Table tennis clubs and training centres need a floor-standing ball launcher that plays whole drills to one player, changing placement and spin from ball to ball. They run the machines themselves and pay for every repair. A jammed or dented ball must therefore be cleared on the spot by a trainer with one hand tool, and worn parts must be replaceable singly.

The launcher stands behind one end of a standard table (2,740 × 1,525 mm, 760 mm high) on an indoor floor at 5 to 35 °C, for up to four hours a day. It is rolled away afterwards. The coach sets drills from wherever he stands, not at the machine. A catch net, sold separately, returns balls by gravity. Its spout ends 0.6 m above the floor and hangs from three points, one on each side and one at the rear. A cord up to 5 mm thick steadies the net from the machine at about the same height.

The maker is an equipment firm with its own machine, sheet-metal and assembly shops. It has regular suppliers for castings, forgings, extrusions, plastics, rubber, timber, textiles, electronics and finishing.

| Need | Target or limit |
|---|---|
| Ball | 40+, 40.0 to 40.6 mm, 2.7 g |
| Rate | at least 70 balls/min; 60 with a new aim for each |
| Ball speed | adjustable, up to at least 18 m/s |
| Placement | whole opposite half, machine's centre 0.5 m behind the table |
| Launch angle | 10° down to 25° up |
| Spin | top, back and side, either way, and mixed |
| Launch height | 0.80 to 1.10 m |
| Balls loaded | at least 50 |
| Floor space | 550 × 480 mm |
| Mass | at most 14 kg |
| Supply | 230 V, IEC 60320 C14 inlet, at most 120 W |
| Safety | IEC 62368-1 |
| Volume | 3,000 a year |
| Factory cost | about 300 euros |

# The design

**Balls come back low and leave high**

The net's spout ends at 0.6 m, and the ball must leave at 0.8 m or more. A hopper above the head would feed by gravity, but the net could not fill it. I put the hopper low, with its rim at 0.53 m, and push the balls up a tube one behind the other. A belt or screw elevator would also lift them, but it needs moving parts along the whole height. A column of about 22 balls weighs only 22 × 2.7 g × 9.81 = 0.58 N, so one wheel at the bottom can push it.

The layout follows: a narrow cabinet with the hopper in front, a ball tube, and an aiming head on top. The tube is 45 mm aluminium with a 1.5 mm wall. Its 42 mm bore is 1.4 mm wider than the largest ball.

**Two wheels that roll, not three**

One wheel ties spin to speed. Three wheels give any spin without a roll axis, but turning topspin into sidespin then takes three new wheel speeds, where a rolling head keeps its two. Two wheels on a rolling head set speed and spin by their sum and difference, and roll turns the spin's axis.

Each wheel is 48 mm across and sits directly on a 9,000 rpm motor. The rim runs at π × 0.048 × 150 = 22.6 m/s. The gap is 2 × 42 − 48 = 36 mm, so each silicone tyre gives way by 2 mm. Direct drive saves belts and bearings, which the cost aim asks for. So does the head: one moulded half is used twice, turned by 180°, which also balances the roll axis.

**Metering without crushing a ball**

The delivery wheel has four pockets on a 32 mm radius, 45.3 mm apart, so neighbouring balls never touch. At 24 rpm it offers 96 pockets a minute. It is two thin acetal discs, 26 mm apart, whose pockets hold the ball on both sides, and a fixed stripper in the gap turns the ball out into the rising duct.

The worm gear motor could give 1.8 N m. Its driver stops at 0.75 N m, or 0.75 / 0.032 = 23 N at the pocket circle, and under 35 N on a wedged ball. That is far above the column's weight, and the worm holds the column when power is off. Mitre gears take the stirrer's drive from the same shaft, which saves a second motor. The stirrer's soft arms break bridges over the hopper's throat.

**Aiming within one second**

From 0.5 m behind the table, the near corners of the far half lie at atan(762 / 1,870) = 22°. Yaw gets 25° each way. Pitch runs from 12° down to 28° up, and roll 90° each way. I estimate the head at 0.5 kg and the barrel with its motor at 0.3 kg.

- **Yaw:** the inertia is about 0.016 kg m². Reaching 120°/s in 0.1 s needs 0.016 × 21 = 0.34 N m. A NEMA 17 stepper through 100:20 teeth is rated at 1.0 N m there. The two 50 × 65 × 7 bearings let the ball pass through their middle. They sit 17 mm apart. The overhang of head and barrel, 0.8 × 9.81 × 0.12 = 0.94 N m, loads them with 0.94 / 0.017 = 55 N each, against 6.1 kN.
- **Pitch:** the head's weight asks for 0.5 × 9.81 × 0.082 = 0.40 N m, and about 0.5 N m with the barrel and acceleration. A 0.6 N m worm stepper works through a 13 mm crank and a 29 mm lever, at least about 2.1:1 over the travel. The drive is rated at 0.9 N m, and the worm holds the head without current.
- **Roll:** about 0.0014 kg m² to 300°/s in 0.1 s needs 0.07 N m plus friction. A NEMA 14 through 64:16 teeth is rated at 0.35 N m. The head turns in two PTFE rings.

**Materials and processes at 3,000 a year**

Three thousand sets pay for moulds, so shells, ducts and gear cases are injection moulded with draft and even walls.

- **Body halves and side covers:** flame-retardant ABS, since they surround the mains parts.
- **Yaw housing, deck and barrel:** glass-filled nylon, which carries bearings and motors. The yaw bearings' seat is bored and the barrel's pivots are drilled afterwards.
- **Sheet parts:** the pitch bracket, link, yaw plate and strippers are laser cut, so they need no tool.
- **Tubes:** sawn, drilled and tapped.
- **Base:** 9.53 mm steel plate, about 4.4 kg close to the floor. A moulded base would be lighter, but it would leave a tall machine top-heavy.

**Power and wires that must turn**

A bought 24 V, 108 W supply draws about 120 W at 90% efficiency. The wheels and feed are limited to 2 × 1.35 + 0.33 = 3.0 A of its 4.5 A, which leaves the rest for the steppers and logic. The floor is closed under the mains parts, and the chassis vents elsewhere are 2.8 mm.

The harness climbs an 18 mm tube behind the ball tube. The wheel cables hang in one loop for yaw and a second for pitch and roll, tied at each end so that nothing slides in a hole. Solid ends on the gears stop yaw at 28° and roll at 95°, before a hand can wind the cables up. The touch panel is wireless and stands wherever the coach wants it.

**Building it and clearing a jam**

Base, chassis and electrics come first. Then the far body half takes the feeder, tubes and stirrer, and the near half closes it. Covers, hopper, yaw unit, elbow and the separately built head follow.

For a jam, the thumb screw frees the door. One hex key then removes two screws and the clear guard. The 84 mm disc slides out through an opening 86 mm wide and 96 mm high, and the ball follows. The controller and supply come out through windows behind the near cover.

**Check against the brief**

- **Ball:** met, 42 mm bore.
- **Rate:** to be tested. 70 balls a minute needs 73% of 96 pockets filled, and the stirrer has not been tried with real balls.
- **New aim at 60 a minute:** to be tested. The slowest full moves take about 0.8 s with ramps, which fits into 1 s, but changes of wheel speed are not counted. At 96 a minute full pitch and roll sweeps do not fit into 0.63 s.
- **Ball speed:** to be tested for slip; the rim reaches 22.6 m/s.
- **Placement:** met in direction, 25° against 22°. Landing accuracy is to be tested.
- **Launch angle:** met, −12° to +28°.
- **Spin:** top, back and side spin and their mixes are reachable; amounts to be tested.
- **Launch height:** met, 0.92 to 1.00 m over the pitch travel.
- **Balls loaded:** about 65 by volume, to be tested.
- **Floor space:** met, about 490 × 420 mm with the castors swung out, without the panel.
- **Mass:** met by estimate, 12.2 kg as drawn. The larger base, ballast, hooks and grilles may add 14 − 12.2 = 1.8 kg at most, and have yet to be added up.
- **Supply:** C14 inlet met; 120 W by calculation, with no margin.
- **Coach's control:** radio range to be tested.
- **Catch net:** missed. The three hooks lie at 0.51 m, so the spout's loops must reach 0.09 m below its end and cannot carry it. The hooks must rise by at least 0.6 − 0.51 = 0.09 m, clear of the cord's bracket, and be tested with the net. The cord's bracket is met, at 0.62 m.
- **Jam clearing:** met at the delivery wheel, with one hex key; to be tested for a dented ball stuck in the tube or elbow.
- **Worn parts:** missed in part. A tyre is changed together with its hub, and the yaw teeth with the deck. The tyre must stay bonded: at 9,000 rpm a loose ring would be pulled with about 1,150 kg/m³ × (20 m/s)² = 0.46 MPa, which stretches silicone this soft by about a quarter. Hub and tyre come off as one wheel, by one set screw once the guard is off. The teeth must become a sector screwed to the deck.
- **Duty and heat:** to be tested.
- **Volume:** met by the choice of processes.
- **Safety:** missed on tipping and on the gaps in the wheel guards, both below; the whole is to be tested once they are changed.
- **Cost:** not costed. Direct-driven wheels, one feed motor for two jobs, repeated mouldings and tool-free flat parts serve it.

I accept some weak spots, but not the two that could hurt someone. With the castors held, a sideways push of roughly 12.2 × 9.81 × 0.1 / 0.96 = 12 N at the head tips the machine. The castors must move out as far as the floor space allows, the front pair most; the tipping force and any ballast, within the 1.8 kg that it shares with the larger base, then have to be worked out and tested. Pitch has no clutch, so the head must not be forced or used as a handle. Yaw has a home sensor but no encoder. There is no emergency stop beyond the mains switch. The wheel guards leave one side of each wheel open to a fingertip, and in front a gap of about 42 − 24 − 3 = 15 mm between guard and tube. Each needs a grille over both that keeps fingers out, and the motors' heat must be tested behind it. The screws in the thin tubes have only about 1.5 mm of thread, so they are tightened to 0.2 N m.

I have yet to draw these changes into the model that follows. All of them hold up its release, castors and guards first.

design.py (build123d, millimetres) builds the pieces and their assembly, and ends with product, the parts list, where each made piece names the folder of its shop programs. Its other words: bodies: what moves as one, the first standing still; joins: how the copies of a body hold; joints: a tree, each at 0 in the pose drawn; holds_by: the pair that keeps a setting, or hand, or load; loops: pins that close a linkage; couples: gears, screws, belts and cables; cables: drawn only; order: each copy with the way it comes from, and how far; show: about six seconds of the product at work; beside: lies by the product; in_place: wound, tied or threaded where it sits; yearly: how many are made in a year; spec: the ratings, loads, sizes and flows of such a product; drives: what moves each axis; tools: tool points with their payload. Part 1 of 4:

FILE: design.py
"""Floor-standing table tennis ball launcher: hopper, pocket-wheel feeder, ball tube, and a two-wheel head that yaws, pitches and rolls."""
import math
from bisect import bisect
from itertools import accumulate

from build123d import *


WALL, SKIN = 3, 2.5  # loaded mouldings, covers
DRAFT, RIB_DRAFT, SHUT_OFF = 1, 0.6, 3  # the last on edges where the halves of a mould slide shut
COVE, ROOT = 1.2, 0.8  # radii in the corners of mouldings, and at the roots of ribs and bosses
PILOT_29, PILOT_35, PILOT_FILLED, PILOT_PC = 2.3, 2.8, 2.55, 2.6  # for tapping screws 2.9 and 3.5, and 2.9 in glass-filled nylon and in PC
INSERT_HOLES = {3: 3.9, 4: 4.92, 5: 5.9}  # heat-set inserts, by thread
CLEAR_3, CLEAR_4, SUNK_HEAD = 3.4, 4.5, 6.72
BOSS_D, WELL_D = 7.4, 8  # screw boss, and the well that sinks a head
SENSOR_D, SENSOR_L, SENSOR_COLLAR, SENSOR_GAP, FOIL_T = 5, 20, 1.5, 3, 0.2

# Base
CASTOR_H, CASTOR_D, CASTOR_W, CASTOR_TRAIL = 61, 50, 42, 18
BASE_T, BASE_EDGE = 9.53, 3
BASE_BREAK = 0.5  # on the underside's edges, where hands lift it
BASE_TOP = CASTOR_H + BASE_T
FRONT_CASTOR, EAR_R = (67, -222), 25
REAR_CASTOR, TOE_R = (160, 107), 22
BASE_BENDS = [(74, -146, -30), (52, -16, -8), (40, 108, 30)]  # centres and radii of the outline behind the ear, before the leg and at the tail
CASTORS = [(s * x, y) for x, y in (FRONT_CASTOR, REAR_CASTOR) for s in (-1, 1)]
CHASSIS_BOLTS = [-218, -106, 6, 118]
AIR_WINDOWS, AIR_WINDOW = [-162, -62], (36, 74)  # the floor is closed under the mains parts

# Cabinet: outlines are (y, z), depths are from the middle plane
BODY_HALF, BODY_FRONT, BODY_REAR, BODY_TOP = 29, -246, 132, 289
BODY_ROOM = BODY_HALF - WALL
BODY_FRONT_R, BODY_REAR_R = 42, 16
BLOCK_TOP, BLOCK_REAR = 340, 111
NECK_Y, CABLE_TUBE_Y = -170, 96
TUBE_D, CABLE_TUBE_D, TUBE_WALL = 45, 18, 1.5  # the ball tube passes a 40+ ball of 40.6
TUBE_FOOT, TUBE_SCREW_L = 298, 8
BALL_TUBE_FEET, NECK_TUBE_FEET, CABLE_TUBE_FEET = [308, 330], [320], [322]  # heights of the screws that hold each tube in the far half
FEED = (-106, 235)  # the delivery wheel's axis, under the round door
STIRRER_BOSS_R, STIRRER_BOSS_TOP = 13, 359
COLLAR_R, COLLAR_TOP = 12.5, 345  # round the cable tube
BALL_WAY = 21.8  # half the duct's clear width
POCKETS, POCKET_CIRCLE, POCKET_R, FINGER_R = 4, 32, 16.2, 42
DUCT_BEND, DUCT_DOWN, DUCT_UP = 60, 60, 30  # bend radius, and slopes into and out of the wheel
STAR_IN, STAR_T, FINGER_ROOM, FEED_SHAFT, FEED_FLAT = 13, 1.6, 22.6, 8, 7
FEED_MOTOR_TURN = 53
BUSH_RIB, BUSH_D, BUSH_FLANGE, BUSH_GAP, BUSH_LIP, BUSH_BORE = 292, 10, 14, 2.8, 1.5, 6.1  # the bushes sit snugly on the rib and on the boss's roof
UPPER_BUSH, E_GROOVE = STIRRER_BOSS_TOP - 1.55, 0.75  # DIN 6799, 5 x 0.7
BODY_SCREWS = [(-232, 196), (-208, 271), (-131, 324), (-36, 324), (36, 324), (72, 324), (36, 290), (117, 268), (119, 191)]
COVER_SCREWS, COVER_TUBE, COVER_BOSS = [(-212, 232), (66, 232), (-32, 116), (-200, 140)], 10.4, {-1: 9.6, 1: 13}  # from the far cover through the body into the near one
SPIGOT_D, SPIGOT_L = 7.2, 3  # on the tubes of those screws, they lead one half onto the other
SERVICE_WINDOWS = [(-192, -46, 96, 175), (-24, 113, 96, 200)]  # the controller and the supply come out through these
MOTOR_LEAD_HOLE = (-204, 184)
FEED_BEARING_BORE = 15.96  # 688, pressed in
GUARD_R, GUARD_DROP, GUARD_FLANGE, GUARD_SCREW_R, GUARD_POST = 43, 10, 50.5, 47.4, 64  # the opening passes a disc, and below it a ball
STRIPPER_T, STRIPPER_SCREWS = 4, [(48, 31), (50, 44)]  # radius and angle about the wheel
DUCT_MIDDLE = 90 + (DUCT_UP - DUCT_DOWN) / 2  # the ways into and out of the wheel, and their strippers, are mirrored in this line
FEED_SENSOR = (34, 68)  # radius and angle about the wheel
INLET_Z, INLET_CUT = 230, (27.5, 47.5)  # IEC 60320 C14 with switch and fuse
MAINS_WALL = (66, 203, 258)  # front, foot and top of the wall round the inlet
MAINS_TIE, TIE_BRIDGE = (41, -43.4), 2.1  # on the supply's lid, beside its terminals
TIER_1, TIER_2, TIER_INSET, TIER_EDGE = 41, 48, 8, 5
PANEL_DEPTH = {-1: 58, 1: 68}  # the far cover, deeper for the feed motor
PANEL = [(-278, 95, 58), (122, 95, 9), (122, 263, 9), (-157, 263, 16)]
DOOR_R, DOOR_SEAT, DOOR_FACE, WINDOW_R, WINDOW_T = 53.5, 61, 70, 29.5, 2
VENT_FIRST, VENT_PITCH, VENT_COUNT, VENT_SLOT = (62, 113), (21, 6), (3, 16), (16, 3.4)
LABEL_RECESSES = [(56, 237, 64, 16), (-124, 133, 84, 19)]

# Chassis and electrics
CHASSIS_T, CHASSIS_R, CHASSIS_HALF = 2.28, 2.5, 24
CHASSIS_FRONT, CHASSIS_REAR, CHASSIS_TOP = -232, 127, {-1: 98, 1: 176}
CHASSIS_SCREWS = {-1: [(-215, 88), (-36, 88), (118, 88)], 1: [(-215, 88), (-36, 88), (118, 88), (-218, 164), (118, 164)]}
CHASSIS_VENT, CHASSIS_VENT_PITCH, CHASSIS_VENTS = 2.8, 7, (4, 9)  # IEC 62368-1 allows 3 in the floor of a fire enclosure
SUPPLY_AT, SUPPLY = (45, 131), (129, 97, 30)
SUPPLY_HOLES = [(SUPPLY[0] / 2 - 78, s * 16.5) for s in (-1, 1)]  # two M3, 33 apart and 78 from the terminals' end
BOARD_AT, BOARD, BOARD_HOLES, BOARD_T, STANDOFF = (-119, 134), (136, 72), (127, 63), 1.6, 8
SOCKETS = {"supply": (-61, -12), "trunk": (-40, 29), "yaw": (-61, 13), "upper wheel": (-14, 29), "lower wheel": (4, 29), "feed": (22, 29), "feed sensor": (40, 29)}  # on the controller
EARTH_STUD = (118, 126)

# Hopper: rows of floor height at the rear and at the front, half width, front, rear, fullness at the front and at the rear
HOPPER_TOP, HOPPER_FOOT, NECK_TUBE_TOP = 526, 358, 380
HOPPER_ROWS = [(HOPPER_TOP, HOPPER_TOP, 96, -326, -40, 4, 2.8), (488, 503, 94.5, -324, -41, 4, 2.8), (446, 483, 91, -320, -42, 4, 2.9), (420, 469, 83, -310, -45, 3.8, 2.8), (414, 444, 60, -268, -70, 3.2, 2.4),
               (410, 417, 36, -214, -126, 2.3, 2.2), (403, 404, 27.5, -197.5, -142.5, 2, 2), (390, 390, 26, -196, -144, 2, 2), (377, 377, 25.1, -195.1, -144.9, 2, 2)]
NECK_D, NECK_COLLAR_H = 49.6, 17
RIM_OUT, RIM_IN, RIM_H, RIM_SKIRT = 7, 5.4, 16, 8
HOPPER_LIP, RIM_ROOM = 3, 4.2  # the rim's outer skirt stands clear of the lip and of what its gate leaves
HOOK_Y, HOOK_W, HOOK_DROP, HOOK_BAR, HOOK_STEM, HOOK_T = -180, 30, 21, 9, 7, 4
STIRRER_D = 6
STIRRER_FLAT, BAR_FLATS, STIRRER_TOP, STIRRER_TUBE_TOP = 5.5, 4.5, 435.5, 422
BAR_Z, BAR_ARMS, BAR_REACH, BAR_ROOT, BAR_TIP, BAR_HUB, BAR_HUB_H, BAR_ROOF = 431, 3, 56, 7.8, 6, 14, 14, 2.5
BRACKET_Z, BRACKET_H, BRACKET_REACH = 616, 28, 48
BRACKET_GAP = 3

# Yaw unit
HOUSING_R, HOUSING_HALF, HOUSING_REAR, HOUSING_FOOT, HOUSING_TOP = 36.6, 30, 110, 792, 842
SOCKET_R, SOCKET_FOOT, CABLE_SOCKET_FOOT = 26.1, 779, 787
TUBE_TOP, CABLE_TUBE_TOP, TUBE_SCREW_Z, SOCKET_BORE = 806, 804, 785.5, 45.06
BEARING_D, BEARING_OD, BEARING_W, BEARING_GAP = 50, 65, 7, 10  # 6810
BEARING_BORE, BEARING_JOURNAL = 64.92, 50.02  # press fits
SPACER = (64.6, 60)  # between the outer rings
BEARING_SEAT = HOUSING_TOP - 2 * BEARING_W - BEARING_GAP
PLATE_T, PLATE_SCREWS = 1.9, [(s * 25.5, y) for y in (46, 105) for s in (-1, 1)]
LOOP_HOLE, TRUNK_HOLE, PLUG_SLOT = (21, 84), (93, 836), (6, 16)  # the head's cables leave the housing here, by a slot and a notch that pass their plugs
HOUSING_VENTS, HOUSING_VENT = [(x, 58) for x in (-10, 0, 10)], (3, 24)  # under the yaw motor
SLEEVE_BORE, SLEEVE_FOOT, SLEEVE_NECK, SLEEVE_FLANGE, SLEEVE_FLANGE_T, SLEEVE_SCREW_R = 42.5, 812.5, 53.6, 70, 5, 31.5
CLIP_GROOVE, CLIP_GROOVE_W = 47, 2.15  # DIN 471, 50 x 2
MODULE, BACKLASH, GEAR_W = 1, 0.2, 8
YAW_TEETH, YAW_PINION, SECTOR_TEETH, SECTOR_BACK, YAW_RANGE = 100, 20, 19, 46.4, 25
YAW_STOP, ROLL_STOP = (35, 38), 101.3  # where the gears' rims run solid, so that a hand can't wind the cables up
YAW_MOTOR_Y = MODULE * (YAW_TEETH + YAW_PINION) / 2
DECK_R, DECK_HALF, DECK_FRONT, DECK_REAR, DECK_FOOT, DECK_TOP, DECK_RIM = 47, 53, 24, 117, 847.6, 858, 868
GROMMET_R, GROMMET_ANGLES, GROMMET_SEAT = 39.5, (0, 245), 7  # for the head trunk and the wheel cables
YAW_SENSOR, PITCH_SENSOR_X, YAW_FOIL = (-30, 95), -31, (50, 10)
LINK_BOARD_AT, LINK_BOARD, LINK_BOARD_HOLES, LINK_BOARD_Z = (22.5, 69), (25, 66), 58, 862.5
LINK_SOCKETS = {"trunk": (7.5, 0), "roll motor": (-6, -19), "roll sensor": (-6, -11), "pitch motor": (-6, -1), "pitch sensor": (-6, 9), "yaw sensor": (-6, 19)}  # on the head board
BOX_LOW, BOX_HIGH, BOX_WALL = (48, 31, 112, 898), (32, 44, 104, 920), 2.2  # half width, front, rear, top
BOX_RECESS = (38, 106, 866)  # front, rear and foot of the sunk panel in the near side
BOX_SCREWS = [(-38.5, 102.5), (38.5, 102.5), (38.5, 60)]

# Elbow and pitch drive: points are (y, z)
BEND_R, BEND_Z, PITCH, PITCH_RANGE = 75, 869, 8, 20  # the head stands PITCH above level
ELBOW_R, ELBOW_BORE, ELBOW_COLLAR = 25.5, 22, 28.5
PIVOT = (-BEND_R * (1 - math.sin(math.radians(PITCH))), BEND_Z + BEND_R * math.cos(math.radians(PITCH)))
PEG_D, PEG_Z, TRUNNION, TRUNNION_D = 5, 863.5, 28.8, 14
FOOT_GROOVE, FOOT_LUG = (47, 3.15), (30.7, 863)  # a rib in the elbow's foot keys into the sleeve, and a screw behind it keeps the foot shut
ELBOW_WEB = [(-27, 860, 1), (-27, 900, 1), (-53, 915, 1), (-63, 891, 5), (-42, 870, 5), (-42, 860, 3)]
LUG_UNDER_HEAD, LUG_THREADED = 4.5, 9.5  # a pair of lugs on the elbow or the head
ELBOW_SCREWS, ELBOW_LUGS = [(-36, 873), (-55, 892)], [16, 50]  # in the web, and as angles on the bend's back
CRANK_AT, CRANK_R, CRANK_ANGLE = (49, 879), 13, 218
CRANK_VANE, CRANK_VANE_ANGLE = 19, 48  # faces the home sensor wherever the head is above home
PITCH_MOTOR_X, CRANK_FACE, CRANK_HUB, CRANK_SCREW = -19, 33.4, 14, 25
BRACKET_T, BRACKET_SCREWS = 1.9, [(-7, 41), (-7, 84), (-7, 102)]
LEVER_R, LEVER_ANGLE = 29, 27
LINK_T, LINK_X, LINK_KNEE, LINK_TOE = 2.28, 33.8, (-14, 915), (4, 874)
PIVOT_SLEEVE, LINK_SLEEVE = (7, 4.9, 11, 1.2, 4.2), (5, 3, 8, 1, 3.2)  # journal, length, flange, its thickness, bore
CAP_D, CAP_FOOT, CAP_TOP = 46, 37.5, 56
CAP_MOUTH, CAP_BORE, CAP_LAND, CAP_GROOVE, LID_BEAD = 43.4, 41, 9, (44.4, 2.65), (22.04, -10.2)  # the lid's beads snap behind the land
LID_TABS, LID_TAB, LID_SKIRT, LID_NOTCH = 4, 16.5, 2, 1.1  # a tab's width at its tip is in degrees

# Barrel and roll drive: z runs from the pivot along the ball's way, y is up
BARREL_R, BARREL_BACK, BARREL_FLOOR, BARREL_FRONT, BARREL_WALL = 37, 17, 20, 32.4, 2.6
HOOD_R, HOOD_BORE, CHEEK_IN, CHEEK_OUT = 32.6, 30, 29, 33.4
RING_D, RING_BORE, RING_L, RING_FLANGE, RING_LIP = 57, 49.3, 7, 61, 2  # PTFE bearing rings
ROLL_D, ROLL_BORE, ROLL_BACK, ROLL_FRONT, ROLL_PEG = 49, 42.6, 11, 53, 47
ROLL_TEETH, IDLER_TEETH, ROLL_PINION, TRAIN_ANGLE, ROLL_RANGE = 64, 18, 16, -25, 90
ROLL_GEAR_Z, IDLER_PIN, ROLL_SENSOR = BARREL_FLOOR + RING_LIP + 0.2, 4, (39, 10)

# Head
WHEEL_Z, WHEEL_Y, WHEEL_D, WHEEL_W, MUZZLE_Z = 82, 42, 48, 14, 116  # a gap of 36 for the 40 mm ball
HEAD_R, HEAD_COLLAR, HEAD_BACK, HEAD_LUG = 24, 27.2, 41, 29.5
TONGUE_ROOT, TONGUE_TIP, TONGUE_W, TONGUE_T, TONGUE_SLOT = -14, 20, 5, 1.8, 1.4
DETENT_X, DETENT_GAP = 12, 38.6  # two sprung bumps hold the next ball back from the wheels
MUZZLE_D, MUZZLE_BORE, MUZZLE_L, MUZZLE_SCREW = 48, 45.6, 12, (110, -20)  # the screw's z and angle
MUZZLE_PLAY, CRUSH_RIB = 0.4, 0.6  # a rib of this radius on each half takes up the play, so that the muzzle holds the halves shut
VANE_X, VANE_T, VANE_R, VANE_W, ROLL_FOIL = 38.4, 4, 43.5, 11, (10, 8)
MOUNT_R, MOUNT_BACK, MOTOR_FACE, MOUNT_TOP, POST_R = 26, 11.5, 14, 24, 30
MOUNT_WEB, MOUNT_WEB_TOP, MOUNT_COVE = (21.5, 12, 36), 16, 2.5  # half length and edges of the web that ties the motor's mount to the tube, and the radius under it
CUP_R, CUP_END, WHEEL_GUARD_R, WHEEL_GUARD_FACE = 22, 57, 31, -10
HUB_D, HUB_DISC, HUB_DISC_T, HUB_ENDS, HUB_SCREW, WHEEL_SHAFT = 12, 36, 6, (-13, 7), -10, 3.175  # inside the tyre
HUB_HOLES, HUB_HOLE, HUB_HOLE_R = 6, 6, 13.5  # the tyre is cured through these
WHEEL_MOTOR_HOLES = 25
MOUNT_VENTS, MOUNT_VENT, CUP_VENT = (-20, 35, 90, 145, 200), (18.4, 22.4, 36), 5.5  # the wheel draws air through the cup, along the motor and out of the mount

# Touchscreen
TABLET_AT, TABLET_TURN, TABLET_LEAN, TABLET, TABLET_GLASS = (-214, -44), -29, 8, (136, 106, 9), (120, 82)
STAND_T, STAND_W, STAND_FOOT, STAND_H, STAND_HOLES = 1.9, 60, 70, 62, (40, 50)

# Bought drives
FEED_GEARBOX, PITCH_GEARBOX = (58, 40, 33, 18, (48, 30), 4, 13), (46, 32, 24, 14.5, (33, 18), 3, 10)  # length, width, height, shaft to end, hole pitch, thread, bush
YAW_STEPPER, ROLL_STEPPER = (42.3, 40, 31), (35.2, 34, 26)  # NEMA 17 and 14: square, length, hole pitch
FEED_CAN, WHEEL_CAN, PITCH_STEPPER = (31.5, 52), (35.8, 36), 28
BEVEL_MODULE, BEVEL_TEETH, BEVEL_TOE, BEVEL_DISC, BEVEL_R = 1.25, 16, 0.68, 11.3, 10.9
SIDE, FLIP = Plane.YZ.location, Rot(180, 0, 0)  # SIDE turns an outline in (y, z) into the product's axes


def polar(r, angle, centre=(0, 0)):
    return centre[0] + r * math.cos(math.radians(angle)), centre[1] + r * math.sin(math.radians(angle))


def grid(centre, pitch):
    return [(centre[0] + a * pitch[0] / 2, centre[1] + b * pitch[1] / 2) for a in (-1, 1) for b in (-1, 1)]


def gearbox_holes(box):
    return grid((box[3] - box[0] / 2, 0), box[4])


IDLER_AT = polar(MODULE * (ROLL_TEETH + IDLER_TEETH) / 2, TRAIN_ANGLE)
ROLL_MOTOR_AT = polar(MODULE * (IDLER_TEETH + ROLL_PINION) / 2, TRAIN_ANGLE, IDLER_AT)
ROLL_MOTOR_SCREWS = [p for p in grid(ROLL_MOTOR_AT, ROLL_STEPPER[2:] * 2) if math.dist(p, IDLER_AT) > 10]  # NEMA 14
LID_SCREWS = [polar(17.5, 0, ROLL_MOTOR_AT), polar(17.5, 270, ROLL_MOTOR_AT), polar(38, 215), polar(38, 62)]
YAW_MOTOR_SCREWS = grid((0, YAW_MOTOR_Y), YAW_STEPPER[2:] * 2)  # NEMA 17
FEED_MOTOR_SCREWS = [polar(b, FEED_MOTOR_TURN + 90, polar(a, FEED_MOTOR_TURN, FEED)) for a, b in gearbox_holes(FEED_GEARBOX)]
PITCH_MOTOR_SCREWS = [(CRANK_AT[0] - a, CRANK_AT[1] + b) for a, b in gearbox_holes(PITCH_GEARBOX)]
SUPPLY_SCREWS = [(SUPPLY_AT[0] + a, SUPPLY_AT[1] + b) for a, b in SUPPLY_HOLES]
GUARD_SCREWS = [(FEED[0] + s * GUARD_SCREW_R, FEED[1] - GUARD_DROP / 2) for s in (-1, 1)]
STRIPPER_POSTS = [polar(r, DUCT_MIDDLE + s * (DUCT_MIDDLE - a), FEED) for s in (-1, 1) for r, a in STRIPPER_SCREWS]
TUBE_FEET = [((y, z), d / 2 - TUBE_WALL + TUBE_SCREW_L) for y, d, heights in ((0, TUBE_D, BALL_TUBE_FEET), (NECK_Y, TUBE_D, NECK_TUBE_FEET), (CABLE_TUBE_Y, CABLE_TUBE_D, CABLE_TUBE_FEET)) for z in heights]  # the tips end flush with the bores
TRUNK_GROMMET, LOOP_GROMMET = (polar(GROMMET_R, a) for a in GROMMET_ANGLES)
DECK_SCREWS = [polar(SLEEVE_SCREW_R, a) for a in (45, 135, 225, 315)]
LINK_BOARD_SCREWS = [(LINK_BOARD_AT[0], LINK_BOARD_AT[1] + s * LINK_BOARD_HOLES / 2) for s in (-1, 1)]
ELBOW_JOINTS = ELBOW_SCREWS + [polar(BEND_R + ELBOW_R + 3.2, a, (-BEND_R, BEND_Z)) for a in ELBOW_LUGS] + [FOOT_LUG]
CRANK_PIN, LEVER_PIN = polar(CRANK_R, CRANK_ANGLE, CRANK_AT), polar(LEVER_R, LEVER_ANGLE, PIVOT)
LEVER_ON_BARREL = polar(LEVER_R, 90 + 90 - LEVER_ANGLE - PITCH)  # (z, y)
CHASSIS_IN = CHASSIS_HALF - CHASSIS_T
PLATE_TOP = HOUSING_TOP + PLATE_T
FEED_SENSOR_END, YAW_SENSOR_END, PITCH_SENSOR_END, ROLL_SENSOR_END = (STAR_IN + STAR_T + SENSOR_GAP + SENSOR_L, PLATE_TOP + SENSOR_GAP + SENSOR_L,
                                                                      CRANK_AT[0] + CRANK_VANE + 2 + SENSOR_L, HEAD_BACK - SENSOR_GAP - SENSOR_L)


# ---------------------------------------------------------------- outlines and features that many pieces share
def belt(*circles):
    """The face inside a belt round circles (x, y, r), taken anticlockwise; a negative r bends it inward."""
    lines = []
    for (ax, ay, ar), (bx, by, br) in zip(circles, circles[1:] + circles[:1]):
        out = math.degrees(math.atan2(by - ay, bx - ax) - math.acos((ar - br) / math.hypot(bx - ax, by - ay)))
        lines.append((polar(ar, out, (ax, ay)), polar(br, out, (bx, by)), out))
    edges = []
    for (x, y, r), (_, start, before), (end, onward, after) in zip(circles, lines[-1:] + lines, lines):
        sweep = (after - before) % 360 - (360 if r < 0 else 0)
        if r:
            edges.append(Edge.make_three_point_arc(start, polar(r, before + sweep / 2, (x, y)), end))
        edges.append(Edge.make_line(end, onward))
    return Face(Wire(edges))


def rounded(corners, inset=0):
    """The face inside corners (x, y, radius), taken anticlockwise, with its sides moved in by inset."""
    circles = []
    for a, b, c in zip(corners[-1:] + corners, corners, corners[1:] + corners[:1]):
        u, v = (Vector(b[:2]) - Vector(a[:2])).normalized(), (Vector(c[:2]) - Vector(b[:2])).normalized()
        r = max(b[2] - inset, 1) if u.cross(v).Z > 0 else -max(b[2] + inset, 1)
        centre = Vector(b[:2]) + Vector(-u.Y - v.Y, u.X + v.X) * ((r + inset) / (1 + u.dot(v)))
        circles.append((centre.X, centre.Y, r))
    return belt(*circles)


def oblong(x0, x1, y0, y1, r=0, inset=0):
    corners = [(x0, y0, r), (x1, y0, r), (x1, y1, r), (x0, y1, r)]
    return rounded(corners, inset) if r else Face(Wire.make_polygon([c[:2] for c in corners]))


def slot(at, width, length):
    """A slot with round ends, along y."""
    return belt(*[(at[0], at[1] + s * (length - width) / 2, width / 2) for s in (-1, 1)])


def drawn(face, z0, z1, draft=DRAFT, edge=0):
    """An outline drawn from z0 to z1, narrowing by the draft, with a radius on its far edge."""
    face = (face if (face.normal_at().Z > 0) == (z1 > z0) else -face).moved(Pos(0, 0, z0))
    solid = Solid.extrude_taper(face, (0, 0, z1 - z0), draft) if draft else Solid.extrude(face, (0, 0, z1 - z0))
    return solid.fillet(edge, solid.faces().sort_by(Axis.Z)[-1 if z1 > z0 else 0].edges()) if edge else solid


def peg(at, d, z0, z1, draft=RIB_DRAFT, edge=0):
    """A boss, or the pin that leaves a hole: d across at z0, narrowing toward z1, with a radius on its far edge."""
    plane, length = Plane((*at, z0), x_dir=(1, 0, 0), z_dir=(0, 0, z1 - z0)), abs(z1 - z0)
    solid = Solid.make_cone(d / 2, d / 2 - length * math.tan(math.radians(draft)), length, plane) if draft else Solid.make_cylinder(d / 2, length, plane)
    return solid.fillet(edge, solid.faces().sort_by(Axis.Z)[-1 if z1 > z0 else 0].edges()) if edge else solid


def rod(start, way, d, length):
    return Solid.make_cylinder(d / 2, length, Plane(start, z_dir=way))


def turned(profile, at=(0, 0, 0), way=(0, 0, 1)):
    """A profile of points (radius, height) turned about an axis; a third number rounds that corner."""
    face = Face(Wire.make_polygon([p[:2] for p in profile]))
    for r, z, size in (p for p in profile if len(p) > 2):
        face = face.fillet_2d(size, [face.vertices().sort_by_distance((r, z, 0))[0]])
    seam = (1, 0, 0) if way[2] else (0, 0, -1)
    return Plane(at, x_dir=seam, z_dir=way).location * Solid.revolve(Plane.XZ.location * face, 360, Axis.Z)


def rooted(z, *solids, r=ROOT):
    """Ribs or bosses that reach into a wall at z, each with a radius at its root and a patch of that wall."""
    def with_root(solid):
        low, high = solid.bounding_box().min, solid.bounding_box().max
        patch = drawn(oblong(low.X - 1.5 * r, high.X + 1.5 * r, low.Y - 1.5 * r, high.Y + 1.5 * r), z, min(low.Z, high.Z, key=lambda end: abs(end - z)), 0)
        both = solid.fuse(patch).solid()
        return both.fillet(r, both.faces().filter_by(Plane.XY).filter_by_position(Axis.Z, z - 0.01, z + 0.01)[0].inner_wires().edges())
    return [with_root(solid) for solid in solids]


def join(*solids):
    add(list(solids))


def cut(*solids):
    add(list(solids), mode=Mode.SUBTRACT)


def flat_bore(d, across, z0, z1, draft=0):
    """A D-shaped bore with its flat toward +x; with draft, it widens from z0 to z1."""
    grow = abs(z1 - z0) * math.tan(math.radians(draft))
    return peg((0, 0), d + 2 * grow, z1, z0, draft).cut(drawn(oblong(across - d / 2, d, -d, d), z0, z1, draft))


def sector(inner, outer, start, end):
    middle = (start + end) / 2
    arcs = [Edge.make_three_point_arc(*[polar(r, a) for a in (start, middle, end)]) for r in (inner, outer)]
    return Face(Wire.combine(arcs + [Edge.make_line(polar(inner, a), polar(outer, a)) for a in (start, end)])[0])


def flank(teeth, module, steps=3):
    """Radius and half angle of an involute tooth of 20 degrees, from its root to its tip."""
    pitch, pressure = module * teeth / 2, math.radians(20)
    base, root = pitch * math.cos(pressure), pitch - 1.25 * module
    involute = lambda a: math.tan(a) - a
    half = lambda r: math.degrees((math.pi * module - BACKLASH) / (4 * pitch) + involute(pressure) - involute(math.acos(min(base / r, 1))))
    low = max(base, root)
    return [(r, half(r)) for r in [root] * (root < base) + [low + (pitch + module - low) * k / (steps - 1) for k in range(steps)]]


def gear_outline(teeth, count=None, inner=0):
    """A spur gear with a tooth on +x; with count, a sector of so many teeth on a rim."""
    side, pitch, edges = flank(teeth, MODULE), 360 / teeth, []
    turns = [pitch * (k - (count - 1) / 2) for k in range(count)] if count else [pitch * k for k in range(teeth)]
    for a in turns:
        up, down = [polar(r, a - h) for r, h in side], [polar(r, a + h) for r, h in side[::-1]]
        edges += [Edge.make_line(*up[:2]), Edge.make_line(*down[-2:])] if len(side) > 3 else []
        edges += [Edge.make_three_point_arc(*up[-3:]), Edge.make_line(up[-1], down[0]), Edge.make_three_point_arc(*down[:3])]
        if not count or a < turns[-1]:
            edges.append(Edge.make_line(down[-1], polar(side[0][0], a + pitch - side[0][1])))
    if count:
        end = turns[-1] + side[0][1]
        edges += [Edge.make_line(polar(side[0][0], s * end), polar(inner, s * end)) for s in (-1, 1)]
        edges.append(Edge.make_three_point_arc(polar(inner, end), (inner, 0), polar(inner, -end)))
    return Face(Wire.combine(edges)[0])


# ---------------------------------------------------------------- base and chassis
def base_outline():
    half = [(*FRONT_CASTOR, EAR_R), *BASE_BENDS[:2], (*REAR_CASTOR, TOE_R), BASE_BENDS[2]]
    return belt(*half, *[(-x, y, r) for x, y, r in half[::-1]])


def make_base():
    with BuildPart() as base:
        extrude(base_outline(), BASE_T)
        fillet(base.faces().sort_by(Axis.Z)[-1].edges(), BASE_EDGE)
        with BuildSketch():
            with Locations(*[(0, y) for y in AIR_WINDOWS]):
                RectangleRounded(*AIR_WINDOW, 12)
        extrude(amount=BASE_T, mode=Mode.SUBTRACT)
        chamfer(base.faces().sort_by(Axis.Z)[0].edges(), BASE_BREAK)
        with BuildSketch():
            with Locations(*CASTORS):
                Circle(4)  # M8 castor stems
            with Locations(*[(0, y) for y in CHASSIS_BOLTS]):
                Circle(3)  # M6
        extrude(amount=BASE_T, mode=Mode.SUBTRACT)
    return base.part


def chassis_holes(side):
    """Place and size of each hole in one flange."""
    holes = [(p, 5.4) for p in CHASSIS_SCREWS[side]]  # clinch nuts
    if side > 0:
        holes += [(p, CLEAR_3) for p in SUPPLY_SCREWS] + [(p, 4.2) for p in grid(BOARD_AT, BOARD_HOLES)] + [(EARTH_STUD, 4)]
        holes += [(p, COVER_TUBE + 1.6) for p in COVER_SCREWS if p[1] < CHASSIS_TOP[1]]
    return holes


def chassis_web_holes():
    xs, ys = ([(k - (count - 1) / 2) * CHASSIS_VENT_PITCH for k in range(count)] for count in CHASSIS_VENTS)
    vents = [((x, window + y), CHASSIS_VENT) for window in AIR_WINDOWS for y in ys for x in xs]
    return vents + [((0, y), 6.6) for y in CHASSIS_BOLTS]


def make_chassis():
    with BuildPart() as chassis:
        with BuildSketch(Plane.XZ.offset(-CHASSIS_REAR)):
            add(oblong(-CHASSIS_HALF, CHASSIS_HALF, 0, 200, CHASSIS_R + CHASSIS_T))
            add(oblong(-CHASSIS_IN, CHASSIS_IN, CHASSIS_T, 210, CHASSIS_R), mode=Mode.SUBTRACT)
            for side in (-1, 1):
                add(oblong(*sorted((0, side * 30)), CHASSIS_TOP[side] - BASE_TOP, 220), mode=Mode.SUBTRACT)
        extrude(amount=CHASSIS_REAR - CHASSIS_FRONT)
        cut(*[peg(p, d, -1, CHASSIS_T + 1, 0) for p, d in chassis_web_holes()])
        cut(*[rod((0, y, z - BASE_TOP), (side, 0, 0), d, 30) for side in (-1, 1) for (y, z), d in chassis_holes(side)])
    return chassis.part


# ---------------------------------------------------------------- cabinet: x is the product's y, y its z, z runs across
def band_outline(inset=0, foot=BASE_TOP):
    return rounded([(BODY_FRONT, foot, 2 + 2 * inset), (BODY_REAR, foot, 2 + 2 * inset), (BODY_REAR, BODY_TOP, BODY_REAR_R), (BODY_FRONT, BODY_TOP, BODY_FRONT_R)], inset)


def body_skin(inset=0, foot=BASE_TOP, edge=0):
    """Half of the black body above z = 0: band, top block, its round nose and the stirrer's boss."""
    depth, top, roof = BODY_HALF - inset, BLOCK_TOP - inset, STIRRER_BOSS_TOP - 0.85 * inset
    with BuildPart() as skin:
        join(drawn(oblong(NECK_Y - 40, BLOCK_REAR - inset, BODY_TOP - 20, top, 2), 0, depth, DRAFT, edge))
        cut(drawn(oblong(NECK_Y - 50, NECK_Y, 0, 400), -1, 40, 0).cut(rod((NECK_Y, 0, 0), (0, 1, 0), 2 * depth, 400)))
        join(drawn(band_outline(inset, foot), 0, depth, DRAFT, edge))
        join(turned([(0, top - 5), (STIRRER_BOSS_R - inset, top - 5), (STIRRER_BOSS_R - inset, roof - 0.5), (0, roof)], (FEED[0], 0, 0), (0, 1, 0)))
        cut(drawn(oblong(-300, 200, 0, 400), 0, -20, 0))
    return skin.part


def duct_outline(out):
    """What lies inside the ball's way, moved out from its middle line: down the neck, under the wheel, up to the tube."""
    def bend_height(y, slope, side):
        a = math.radians(slope)
        return FEED[1] + (DUCT_BEND - POCKET_CIRCLE + side * (y - FEED[0]) * math.sin(a)) / math.cos(a)
    front, rear = NECK_Y + DUCT_BEND, -DUCT_BEND
    return belt((NECK_Y - out + 1, 380, 1), (front, bend_height(front, DUCT_DOWN, -1), DUCT_BEND + out), (*FEED, POCKET_CIRCLE + out),
                (rear, bend_height(rear, DUCT_UP, 1), DUCT_BEND + out), (out - 1, 380, 1))


def duct_rib(near, far, tip):
    """A rib from the side wall to the depth tip, between two lines along the ball's way."""
    lean = (BODY_ROOM + 1 - tip) * math.tan(math.radians(RIB_DRAFT))
    return drawn(duct_outline(far), BODY_ROOM + 1, tip, RIB_DRAFT).cut(drawn(duct_outline(near + lean), tip - 0.5, BODY_ROOM + 2, RIB_DRAFT), drawn(oblong(-300, 200, BLOCK_TOP, 400), -1, 40, 0))


def body_notches():
    """The half-round seats, the inlet's window and the open underside, which widen toward the other half."""
    upright, inlet = lambda y, d, z0: rod((y, z0, 0), (0, 1, 0), d, 420 - z0), INLET_CUT[1] / 2 + 0.8
    return [upright(0, TUBE_D, TUBE_FOOT), upright(NECK_Y, TUBE_D, TUBE_FOOT), upright(CABLE_TUBE_Y, CABLE_TUBE_D, TUBE_FOOT), upright(FEED[0], BUSH_D + 0.02, BUSH_RIB - 5),
            drawn(oblong(BODY_REAR - 8, BODY_REAR + 60, INLET_Z - inlet, INLET_Z + inlet), -1, INLET_CUT[0] / 2, SHUT_OFF),
            drawn(oblong(BODY_FRONT + 2.1, BODY_REAR - 2.1, BASE_TOP - 1.5, BASE_TOP + 4), 0, BODY_ROOM, SHUT_OFF)]


def body_half():
    """What the two halves share."""
    deep, (front, foot, top) = BODY_ROOM + 1, MAINS_WALL
    with BuildPart() as ribs:
        join(*rooted(BODY_ROOM, duct_rib(-BALL_WAY - WALL, -BALL_WAY, 0)))
        cut(peg(FEED, 2 * FINGER_R + 8, -1, deep + 1))
        join(duct_rib(-1.1, 1.1, BALL_WAY))
        cut(peg(FEED, 2 * GUARD_R - 1, -1, FINGER_ROOM))
        join(*rooted(BODY_ROOM, duct_rib(BALL_WAY, BALL_WAY + WALL, 0)))
        join(*rooted(BODY_ROOM, *[drawn(oblong(*wall), deep, 0, RIB_DRAFT) for wall in ((front - 1.3, front + 1.3, foot, top), (front - 1.3, BODY_REAR, top - 1.3, top + 1.3))]))  # keeps the mains wires from the harness
        join(*rooted(BODY_ROOM, drawn(oblong(NECK_Y + BALL_WAY + 2, -BALL_WAY - 6, BUSH_RIB - 1.6, BUSH_RIB + 1.6), deep, 0, RIB_DRAFT)))
        join(*rooted(BODY_ROOM, *[drawn(oblong(CABLE_TUBE_Y - 16, BLOCK_REAR - 1.5, z - WALL, z), deep, 0, RIB_DRAFT) for z in (TUBE_FOOT + 0.3, TUBE_FOOT + 11)]))
        cut(rod((CABLE_TUBE_Y, TUBE_FOOT - 9, 0), (0, 1, 0), CABLE_TUBE_D - 2 * TUBE_WALL, 20))
        add(body_skin(WALL / 2), mode=Mode.INTERSECT)
    with BuildPart() as half:
        add(body_skin())
        join(turned([(0, BLOCK_TOP - 1), (COLLAR_R, BLOCK_TOP - 1), (COLLAR_R, COLLAR_TOP - 0.5), (0, COLLAR_TOP)], (CABLE_TUBE_Y, 0, 0), (0, 1, 0)))
        cut(body_skin(WALL, BASE_TOP - 20, COVE), drawn(oblong(-300, 200, 0, 400), 0, -20, 0))
        add(ribs.part)
        cut(*body_notches())
        join(*rooted(BODY_ROOM, *[peg(p, COVER_TUBE, deep, 0) for p in COVER_SCREWS]))
    return half.part


def cover_pilots(side):
    """Rings on the body that take the bosses of that side's cover."""
    d = COVER_BOSS[side] - 2 * (PANEL_DEPTH[side] - BODY_HALF) * math.tan(math.radians(RIB_DRAFT)) + 0.2
    return [turned([(d / 2, BODY_HALF - 1), (d / 2 + 2, BODY_HALF - 1), (d / 2 + 1.9, BODY_HALF + 3), (d / 2 + 0.6, BODY_HALF + 3), (d / 2, BODY_HALF)], (*p, 0)) for p in COVER_SCREWS]


def make_near_body():
    opening = lambda grow: slot((FEED[0], FEED[1] - GUARD_DROP / 2), 2 * (GUARD_R + grow), 2 * (GUARD_R + grow) + GUARD_DROP)
    with BuildPart() as body:
        add(body_half())
        join(*rooted(BODY_ROOM, *[peg(p, BOSS_D + 0.6, BODY_ROOM + 1, 0) for p in BODY_SCREWS]), *[peg(p, BOSS_D + 0.6, BODY_ROOM + 1, BALL_WAY) for p in GUARD_SCREWS])
        join(*[peg(p, 10, BODY_ROOM + 1, CHASSIS_HALF) for p in CHASSIS_SCREWS[-1]], *cover_pilots(-1))
        cut(*[peg(p, PILOT_35, -1, BODY_ROOM - 1) for p in BODY_SCREWS], *[peg(p, INSERT_HOLES[3] + 0.1, BALL_WAY - 1, 30) for p in GUARD_SCREWS])
        cut(*[peg(p, CLEAR_4, 20, 30, 0) for p in CHASSIS_SCREWS[-1]], *[peg(p, CLEAR_4 + 0.8, -1, 30) for p in COVER_SCREWS], *[peg(p, SPIGOT_D + 0.1, 0, SPIGOT_L + 0.4, 5) for p in COVER_SCREWS])
        cut(drawn(opening(0.1), BALL_WAY - 1, 30, RIB_DRAFT), *[drawn(oblong(*w, 4), 20, 30) for w in SERVICE_WINDOWS])
        cut(drawn(opening(ROOT + 0.2), BODY_HALF + 0.2, BODY_HALF - 2, 45))  # leads the guard in, and clears the radius under its flange
        mirror(about=Plane.XY, mode=Mode.REPLACE)
    return body.part


def make_far_body():
    sensor, sunk = polar(*FEED_SENSOR, FEED), [(p, seat) for p, seat in TUBE_FEET if seat < BODY_HALF]
    with BuildPart() as body:
        add(body_half())
        join(*[peg(p, WELL_D + (3.6 if seat < BODY_HALF else 0), BODY_ROOM + 1, seat - TUBE_SCREW_L - 1) for p, seat in TUBE_FEET])
        cut(*body_notches())
        join(*rooted(BODY_ROOM, *[peg(p, WELL_D + 4.6, BODY_ROOM + 1, 0) for p in BODY_SCREWS], *[peg(p, BOSS_D, BODY_ROOM + 1, STRIPPER_T / 2) for p in STRIPPER_POSTS]))
        join(*[peg(p, 10, BODY_ROOM + 1, CHASSIS_HALF) for p in CHASSIS_SCREWS[1]], *[peg(p, SPIGOT_D, 0, -SPIGOT_L, 5) for p in COVER_SCREWS], *cover_pilots(1))
        join(peg(sensor, SENSOR_D + 4.4, BODY_HALF - 1, FEED_SENSOR_END - SENSOR_COLLAR))
        cut(*[peg(p, WELL_D + 0.4, 30, WALL) for p in BODY_SCREWS], *[peg(p, WELL_D - 1, 30, seat) for p, seat in sunk], *[peg(p, CLEAR_3 - 0.2, 30, seat - TUBE_SCREW_L, 0) for p, seat in TUBE_FEET])
        cut(*[peg(p, 3.9, -1, 5, 0) for p in BODY_SCREWS], *[peg(p, PILOT_29, 0, BODY_ROOM - 1) for p in STRIPPER_POSTS], *[peg(p, CLEAR_4 + 0.7, 30, -SPIGOT_L - 1) for p in COVER_SCREWS])
        cut(*[peg(p, CLEAR_4, 22, 30, 0) for p in CHASSIS_SCREWS[1] + FEED_MOTOR_SCREWS], *[peg(p, 9, 22, 30) for p in SUPPLY_SCREWS], peg(MOTOR_LEAD_HOLE, 12, 22, 30))
        cut(peg(FEED, 14, 22, 30), peg(sensor, SENSOR_D + 0.1, 20, 40, 0))
    return body.part


def cover_skin(side, inset=0):
    """Two rounded tiers, the raised four-sided panel and the round boss."""
    foot, edge = BODY_HALF - bool(inset), TIER_EDGE - inset
    tier = [(BODY_FRONT + TIER_INSET, BASE_TOP + 3, 6), (BODY_REAR - 4, BASE_TOP + 3, 6), (BODY_REAR - 4, BODY_TOP - TIER_INSET, 12), (BODY_FRONT + TIER_INSET, BODY_TOP - TIER_INSET, BODY_FRONT_R - TIER_INSET)]
    first = [(BODY_FRONT, BASE_TOP, 8), (BODY_REAR, BASE_TOP, 8), (BODY_REAR, BODY_TOP, BODY_REAR_R), (BODY_FRONT, BODY_TOP, BODY_FRONT_R)]
    with BuildPart() as skin:
        join(drawn(rounded(first, inset + 0.5), foot, TIER_1 - inset, 2, edge))
        for outline, depth, draft in ((tier, TIER_2, 2), (PANEL, PANEL_DEPTH[side], 3)):
            join(drawn(rounded(outline, inset), foot, depth - inset, draft, edge))
            fillet(skin.edges(Select.NEW).filter_by(lambda e: e.center().Z > BODY_HALF), COVE + inset)
        top = (DOOR_R - inset, DOOR_SEAT - inset) if side < 0 else (DOOR_R - inset, PANEL_DEPTH[side] + 4 - inset, edge)
        join(turned([(0, foot), (DOOR_R + 0.42 - inset, foot), top, (0, top[1])], (*FEED, 0)))
    return skin.part


def vent_places():
    return [(VENT_FIRST[0] + i * VENT_PITCH[0], VENT_FIRST[1] + k * VENT_PITCH[1]) for i in range(VENT_COUNT[0]) for k in range(VENT_COUNT[1])]


def vent_slots(side):
    w, h = VENT_SLOT
    return [drawn(oblong(y - w / 2, y + w / 2, z - h / 2, z + h / 2), PANEL_DEPTH[side] + 1, PANEL_DEPTH[side] - 4, 3) for y, z in vent_places()]


def make_near_cover():
    face, middle = PANEL_DEPTH[-1], cover_skin(-1, SKIN / 2)
    with BuildPart() as cover:
        add(cover_skin(-1))
        cut(cover_skin(-1, SKIN))
        add([peg(p, COVER_BOSS[-1], face, BODY_HALF) & middle for p in COVER_SCREWS])
        fillet(cover.edges(Select.NEW), COVE)
        cut(*[peg(p, INSERT_HOLES[4], BODY_HALF - 1, (face if p[1] < 200 or p[0] > 0 else TIER_2) - 3) for p in COVER_SCREWS])
        cut(peg(FEED, 2 * GUARD_FLANGE + 0.8, DOOR_SEAT + 1, DOOR_SEAT - 4), *vent_slots(-1))
        cut(*[drawn(oblong(y - w / 2, y + w / 2, z - h / 2, z + h / 2, 2), face + 1, face - 0.5, 10) for y, z, w, h in LABEL_RECESSES])
        mirror(about=Plane.XY, mode=Mode.REPLACE)
    return cover.part


def make_far_cover():
    middle = cover_skin(1, SKIN / 2)
    with BuildPart() as cover:
        add(cover_skin(1))
        cut(cover_skin(1, SKIN))
        add([peg(p, COVER_BOSS[1], PANEL_DEPTH[1], BODY_HALF) & middle for p in COVER_SCREWS])
        fillet(cover.edges(Select.NEW), COVE)
        cut(*[peg(p, WELL_D + 0.6, PANEL_DEPTH[1] + 1, BODY_HALF + SKIN) for p in COVER_SCREWS])
        cut(*[peg(p, CLEAR_4, BODY_HALF - 1, BODY_HALF + 4, 0) for p in COVER_SCREWS])
    return cover.part


def make_door():
    ledge, roof, inside = GUARD_POST - SKIN, DOOR_FACE - SKIN, DOOR_R - SKIN
    with BuildPart() as door:
        join(turned([(DOOR_R, DOOR_SEAT), (DOOR_R - 0.3, DOOR_FACE, 6), (37, DOOR_FACE, 8), (WINDOW_R + 0.3, GUARD_POST + WINDOW_T + 0.5), (WINDOW_R + 0.2, GUARD_POST), (WINDOW_R - 5, GUARD_POST),
                     (WINDOW_R - 4.9, ledge), (WINDOW_R + 2.5, ledge), (WINDOW_R + 2.7, GUARD_POST + 1), (38, roof, 4), (inside - 0.3, roof, 3.5), (inside, DOOR_SEAT)]))
        with PolarLocations(0, 4, 45):  # ribs that centre it in the cover's opening
            add(drawn(oblong(GUARD_FLANGE - 3.5, GUARD_FLANGE + 0.3, -0.9, 0.9), roof + 0.5, DOOR_SEAT - 2.5, RIB_DRAFT).fuse(drawn(oblong(GUARD_FLANGE - 1, inside + 0.8, -0.7, 0.7), roof - 1, DOOR_SEAT + 0.3, RIB_DRAFT)))
    return door.part


def make_door_window():
    with BuildPart() as window:
        with BuildSketch():
            Circle(WINDOW_R)
            Circle(2.75, mode=Mode.SUBTRACT)
        extrude(amount=WINDOW_T)
    return window.part


def make_feed_guard(machined=True):
    """Closes the wheel's chamber, and carries the shaft's outer bearing and the door's post; y runs down."""
    middle, width, bore = (0, GUARD_DROP / 2), 2 * GUARD_R - 0.6, INSERT_HOLES[5] / 2
    with BuildPart() as guard:
        join(drawn(slot(middle, width, width + GUARD_DROP), BODY_HALF, FINGER_ROOM, DRAFT, 1), peg(middle, 2 * GUARD_FLANGE, BODY_HALF, BODY_HALF + SKIN, 2))
        fillet(guard.faces().filter_by_position(Axis.Z, BODY_HALF - 0.01, BODY_HALF + 0.01)[0].inner_wires().edges(), ROOT)
        cut(drawn(slot(middle, width - 2 * SKIN, width - 2 * SKIN + GUARD_DROP), BODY_HALF + SKIN + 1, FINGER_ROOM + SKIN, DRAFT, 1))
        join(turned([(0, BALL_WAY), (9.8, BALL_WAY), (10.6, FINGER_ROOM + 0.2), (12.5, FINGER_ROOM + 1), (12.5, FINGER_ROOM + SKIN), (10.5, FINGER_ROOM + SKIN, COVE), (10.4, 29.5), (6.6, 34), (6, GUARD_POST), (0, GUARD_POST)]))
        cut(turned([(0, BALL_WAY), (7.8, BALL_WAY), (7.74, BALL_WAY + 5), (6.9, BALL_WAY + 5), (6.8, 28), (3.6, 33), (bore - 0.08, GUARD_POST - 7), (bore, GUARD_POST), (0, GUARD_POST)]))
        cut(*[peg((s * GUARD_SCREW_R, middle[1]), CLEAR_3, 28, 33, 0) for s in (-1, 1)])
        if machined:
            cut(peg((0, 0), FEED_BEARING_BORE, BALL_WAY - 1, BALL_WAY + 5, 0))
    return guard.part


def make_feed_star():
    """One of the delivery wheel's two discs; the ball lies between them."""
    with BuildPart() as star:
        with BuildSketch(Plane.XY.offset(STAR_IN)) as outline:
            Circle(FINGER_R)
            with PolarLocations(POCKET_CIRCLE, POCKETS, 45):
                Circle(POCKET_R, mode=Mode.SUBTRACT)
                with Locations((POCKET_R / 2, 0)):
                    Rectangle(POCKET_R, 2 * POCKET_R, mode=Mode.SUBTRACT)
            fillet([v for v in outline.vertices() if math.hypot(v.X, v.Y) > FINGER_R - 0.1], 2)
        extrude(amount=STAR_T)
        join(turned([(0, STAR_IN + 1), (7, STAR_IN + 1), (6.8, BALL_WAY - 1.2), (5.2, BALL_WAY - 0.6), (5.1, BALL_WAY - 0.2), (0, BALL_WAY - 0.2)]))
        cut(flat_bore(FEED_SHAFT + 0.06, FEED_FLAT + 0.06, STAR_IN - 1, BALL_WAY + 1, RIB_DRAFT))
    return star.part


def bevel_wheel():
    """A straight mitre gear with its apex at the origin and a tooth on +x."""
    cone = BEVEL_MODULE * BEVEL_TEETH / math.sqrt(2)
    side = flank(BEVEL_TEETH * math.sqrt(2), BEVEL_MODULE, 5)[1:]
    half = [(-1.6 * BEVEL_MODULE, polar(*side[0])[1] + 0.05)] + [(polar(r, a)[0] - cone, polar(r, a)[1]) for r, a in side]
    section = lambda k: Wire.make_polygon([Vector((cone + h) / math.sqrt(2), w, (cone - h) / math.sqrt(2)) * k for h, w in half + [(h, -w) for h, w in half[::-1]]])
    slope = (cone - 1.25 * BEVEL_MODULE) / (cone + 1.25 * BEVEL_MODULE)
    toe = BEVEL_TOE * (cone + 1.25 * BEVEL_MODULE) / math.sqrt(2) - 0.3
    with BuildPart() as wheel:
        with PolarLocations(0, BEVEL_TEETH):
            add(Solid.make_loft([section(BEVEL_TOE), section(1.25)], ruled=True))
        join(turned([(0, toe), (toe * slope, toe), (BEVEL_DISC * slope, BEVEL_DISC), (BEVEL_R + 1, BEVEL_DISC), (BEVEL_R + 1, STAR_IN + 1), (0, STAR_IN + 1)]))
        add(peg((0, 0), 2 * BEVEL_R, STAR_IN, 0), mode=Mode.INTERSECT)
    return wheel.part


def make_feed_bevel():
    with BuildPart() as bevel:
        add(bevel_wheel())
        join(peg((0, 0), 12.4, 8, -STAR_IN))  # spaces the two discs
        cut(flat_bore(FEED_SHAFT - 0.1, FEED_FLAT - 0.1, STAR_IN + 0.5, 3, RIB_DRAFT), peg((0, 0), FEED_SHAFT + 1, -STAR_IN - 1, 4))
        cut(turned([(5.6, STAR_IN + 1), (5.8, STAR_IN - 2), (7.4, STAR_IN - 2), (7.6, STAR_IN + 1)]))
    return bevel.part

def make_stirrer_bevel():
    with BuildPart() as bevel:
        add(bevel_wheel())
        join(peg((0, 0), 11, STAR_IN - 1, 20))
        cut(flat_bore(STIRRER_D - 0.08, STIRRER_FLAT - 0.08, 0, 21))
    return bevel.part


def stripper_outline():
    roof = lambda along: polar(POCKET_CIRCLE - BALL_WAY - 2, DUCT_UP - 90, polar(along, DUCT_UP))
    return belt((*roof(17), 2), (*roof(39), 2), *[(*polar(r, a), 4.5) for r, a in STRIPPER_SCREWS])


def make_stripper():
    """Reaches between the discs and peels the ball out of its pocket: one at the outlet, and one at the inlet for when the wheel backs off."""
    with BuildPart() as stripper:
        extrude(stripper_outline(), STRIPPER_T)
        cut(*[peg(polar(r, a), CLEAR_3, -1, 5, 0) for r, a in STRIPPER_SCREWS])
    return stripper.part


# ---------------------------------------------------------------- stirrer, hopper and column
STIRRER_FOOT = FEED[1] + 7.5
STIRRER_GROOVES = [BUSH_RIB - BUSH_GAP / 2 - BUSH_LIP - E_GROOVE - 0.05, BUSH_RIB + BUSH_GAP / 2 + BUSH_LIP - 0.03]  # their lower edges; the shaft hangs on the upper clip
STIRRER_FLATS, STIRRER_THREAD = (FEED[1] + 20 - STIRRER_FOOT, BAR_Z - BAR_HUB_H / 2 - 1 - STIRRER_FOOT), 8  # where the flats for the gear and the bar end


def make_stirrer_shaft():
    length, r = STIRRER_TOP - STIRRER_FOOT, STIRRER_D / 2
    with BuildPart() as shaft:
        join(turned([(0, 0), (r - 0.4, 0), (r, 0.4), (r, length - 0.4), (r - 0.4, length), (0, length)]))
        cut(*[turned([(2.5, z), (4, z), (4, z + E_GROOVE), (2.5, z + E_GROOVE)]) for z in (g - STIRRER_FOOT for g in STIRRER_GROOVES)])
        cut(drawn(oblong(STIRRER_FLAT - r, 5, -5, 5), -1, STIRRER_FLATS[0], 0), *[drawn(oblong(*sorted((s * BAR_FLATS / 2, s * 5)), -5, 5), STIRRER_FLATS[1], length + 1, 0) for s in (-1, 1)])
        cut(peg((0, 0), 3, length + 1, length - STIRRER_THREAD, 0))
    return shaft.part


def make_stirring_bar():
    """Springy arms, about 0.2 N/mm at the tip, that sweep over the hopper's throat at the height of the balls that bridge it, and fold before they dent one."""
    arm, roof = [(0, 4), (BAR_ROOT / 2, 4), (BAR_TIP / 2, BAR_REACH, 1.8), (0, BAR_REACH)], BAR_HUB_H / 2 - BAR_ROOF
    with BuildPart() as bar:
        join(*[peg((0, 0), BAR_HUB, 0, s * BAR_HUB_H / 2, DRAFT) for s in (-1, 1)], *[turned(arm, way=(*polar(1, 360 * k / BAR_ARMS), 0)) for k in range(BAR_ARMS)])
        cut(flat_bore(STIRRER_D, (STIRRER_D + BAR_FLATS) / 2, roof, -BAR_HUB_H, RIB_DRAFT).cut(drawn(oblong(-5, -BAR_FLATS / 2, -5, 5), roof, -BAR_HUB_H, RIB_DRAFT)), peg((0, 0), CLEAR_3, 0, BAR_HUB_H))
    return bar.part


def bush_profile():
    waist, end, r = BUSH_GAP / 2, BUSH_GAP / 2 + BUSH_LIP, BUSH_BORE / 2
    return [(r, -end), (BUSH_FLANGE / 2, -end), (BUSH_FLANGE / 2, -waist), (BUSH_D / 2, -waist), (BUSH_D / 2, waist), (BUSH_FLANGE / 2, waist), (BUSH_FLANGE / 2, end), (r, end)]


def make_stirrer_bush():
    with BuildPart() as bush:
        join(turned(bush_profile()))
    return bush.part


def hopper_ring(row, grow=0, count=40):
    """One section of the hopper, about the neck's axis; its floor rises toward the front."""
    rear_z, front_z, half, front, rear, *fullness = row
    points = []
    for k in range(count):
        c, s = polar(1, 90 + 360 * k / count)
        n = fullness[s > 0]
        full = (abs(c) ** n + abs(s) ** n) ** (-1 / n)
        points.append(((half + grow) * full * c, (front + rear) / 2 - NECK_Y + ((rear - front) / 2 + grow) * full * s, rear_z + (front_z - rear_z) * (1 - full * s) / 2))
    return Wire([Edge.make_spline(points, periodic=True, parameters=list(range(count + 1)))])


def hopper_skin(inset=0):
    """The bowl, with the corners between its rows cut so that it flows; with inset, the room in it."""
    rows = HOPPER_ROWS
    if inset:
        moved = []
        for above, row, below in zip(rows[:1] + rows, rows[:-1], rows[1:]):
            lean = math.atan2(above[2] - below[2], (above[0] + above[1] - below[0] - below[1]) / 2)
            side, up = inset * math.cos(lean), inset * math.sin(lean) if moved else 1
            moved.append((row[0] + up, row[1] + up, row[2] - side, row[3] + side, row[4] - side, *row[5:]))
        rows = moved
    mix = lambda a, b, t: tuple(p + (q - p) * t for p, q in zip(a, b))
    for _ in range(3):
        rows = [rows[0], *[mix(a, b, t) for a, b in zip(rows, rows[1:]) for t in (0.25, 0.75)], rows[-1]]
    run = [0, *accumulate(math.hypot(a[0] - b[0], a[2] - b[2]) for a, b in zip(rows, rows[1:]))]
    spots = [(bisect(run, s := run[-1] * k / 30) - 1, s) for k in range(30)]
    return Solid.make_loft([hopper_ring(row) for row in [mix(rows[i], rows[i + 1], (s - run[i]) / (run[i + 1] - run[i])) for i, s in spots] + rows[-1:]])


def hopper_band(*steps):
    """A solid on the hopper's top outline, through steps of (height, growth)."""
    return Solid.make_loft([hopper_ring((z, z, *HOPPER_ROWS[0][2:]), grow) for z, grow in steps], ruled=True)


def rim_channel():
    """The room for the hopper's lip between the rim's two skirts."""
    foot, skirt = RIM_TOP - RIM_H - 1, HOPPER_TOP - RIM_SKIRT
    with BuildPart() as channel:
        join(hopper_band((foot, RIM_ROOM + 0.3), (HOPPER_TOP, RIM_ROOM)))
        cut(hopper_band((skirt, -SKIN - 0.8), (HOPPER_TOP + 1, -SKIN - 0.25)))
        fillet(channel.faces().sort_by(Axis.Z)[-1].edges(), COVE)
    return channel.part


def make_hopper():
    stirrer = (0, FEED[0] - NECK_Y)
    with BuildPart() as hopper:
        join(hopper_skin(), hopper_band((HOPPER_TOP - SKIN, HOPPER_LIP - 0.1), (HOPPER_TOP, HOPPER_LIP)), peg((0, 0), NECK_D + 0.1, NECK_TUBE_TOP, HOPPER_FOOT, 0.5))
        cut(hopper_skin(SKIN).cut(peg(stirrer, 12, 400, STIRRER_TUBE_TOP)))
        cut(hopper_band((HOPPER_TOP - 1.5, -SKIN - 0.5), (HOPPER_TOP + 0.5, 1.5 - SKIN)))  # leads the rim's inner skirt in
        cut(turned([(0, HOPPER_FOOT - 1), (TUBE_D / 2 + 0.22, HOPPER_FOOT - 1), (TUBE_D / 2, NECK_TUBE_TOP), (21.2, NECK_TUBE_TOP), (21.3, NECK_TUBE_TOP + 3), (22.8, 392), (0, 392)]))
        cut(peg(stirrer, STIRRER_D + 1.4, 400, STIRRER_TUBE_TOP + 1), drawn(oblong(-30, 30, -1.2, 1.2), HOPPER_FOOT - 1, HOPPER_FOOT + NECK_COLLAR_H - 2))  # the slit lets the collar squeeze the neck
    return hopper.part


RIM_TOP, HOOK_IN = HOPPER_TOP + SKIN, RIM_IN + 0.8
HOOKS = [Pos(s * HOPPER_ROWS[0][2], HOOK_Y - NECK_Y, 0) * Rot(0, 0, 90 - s * 90) for s in (-1, 1)] + [Pos(0, HOPPER_ROWS[0][4] - NECK_Y, 0) * Rot(0, 0, 90)]  # on the hopper's outline, with x outward


def hook_plate(outline, thick):
    """A plate that hangs inside the rim and leans inward; its outline is (along, down)."""
    lean = math.tan(math.radians(SHUT_OFF))
    return Solid.extrude(Face(Wire.make_polygon([(-HOOK_IN - down * lean, along, HOPPER_TOP - down) for along, down in outline])), (-thick, 0, 0))
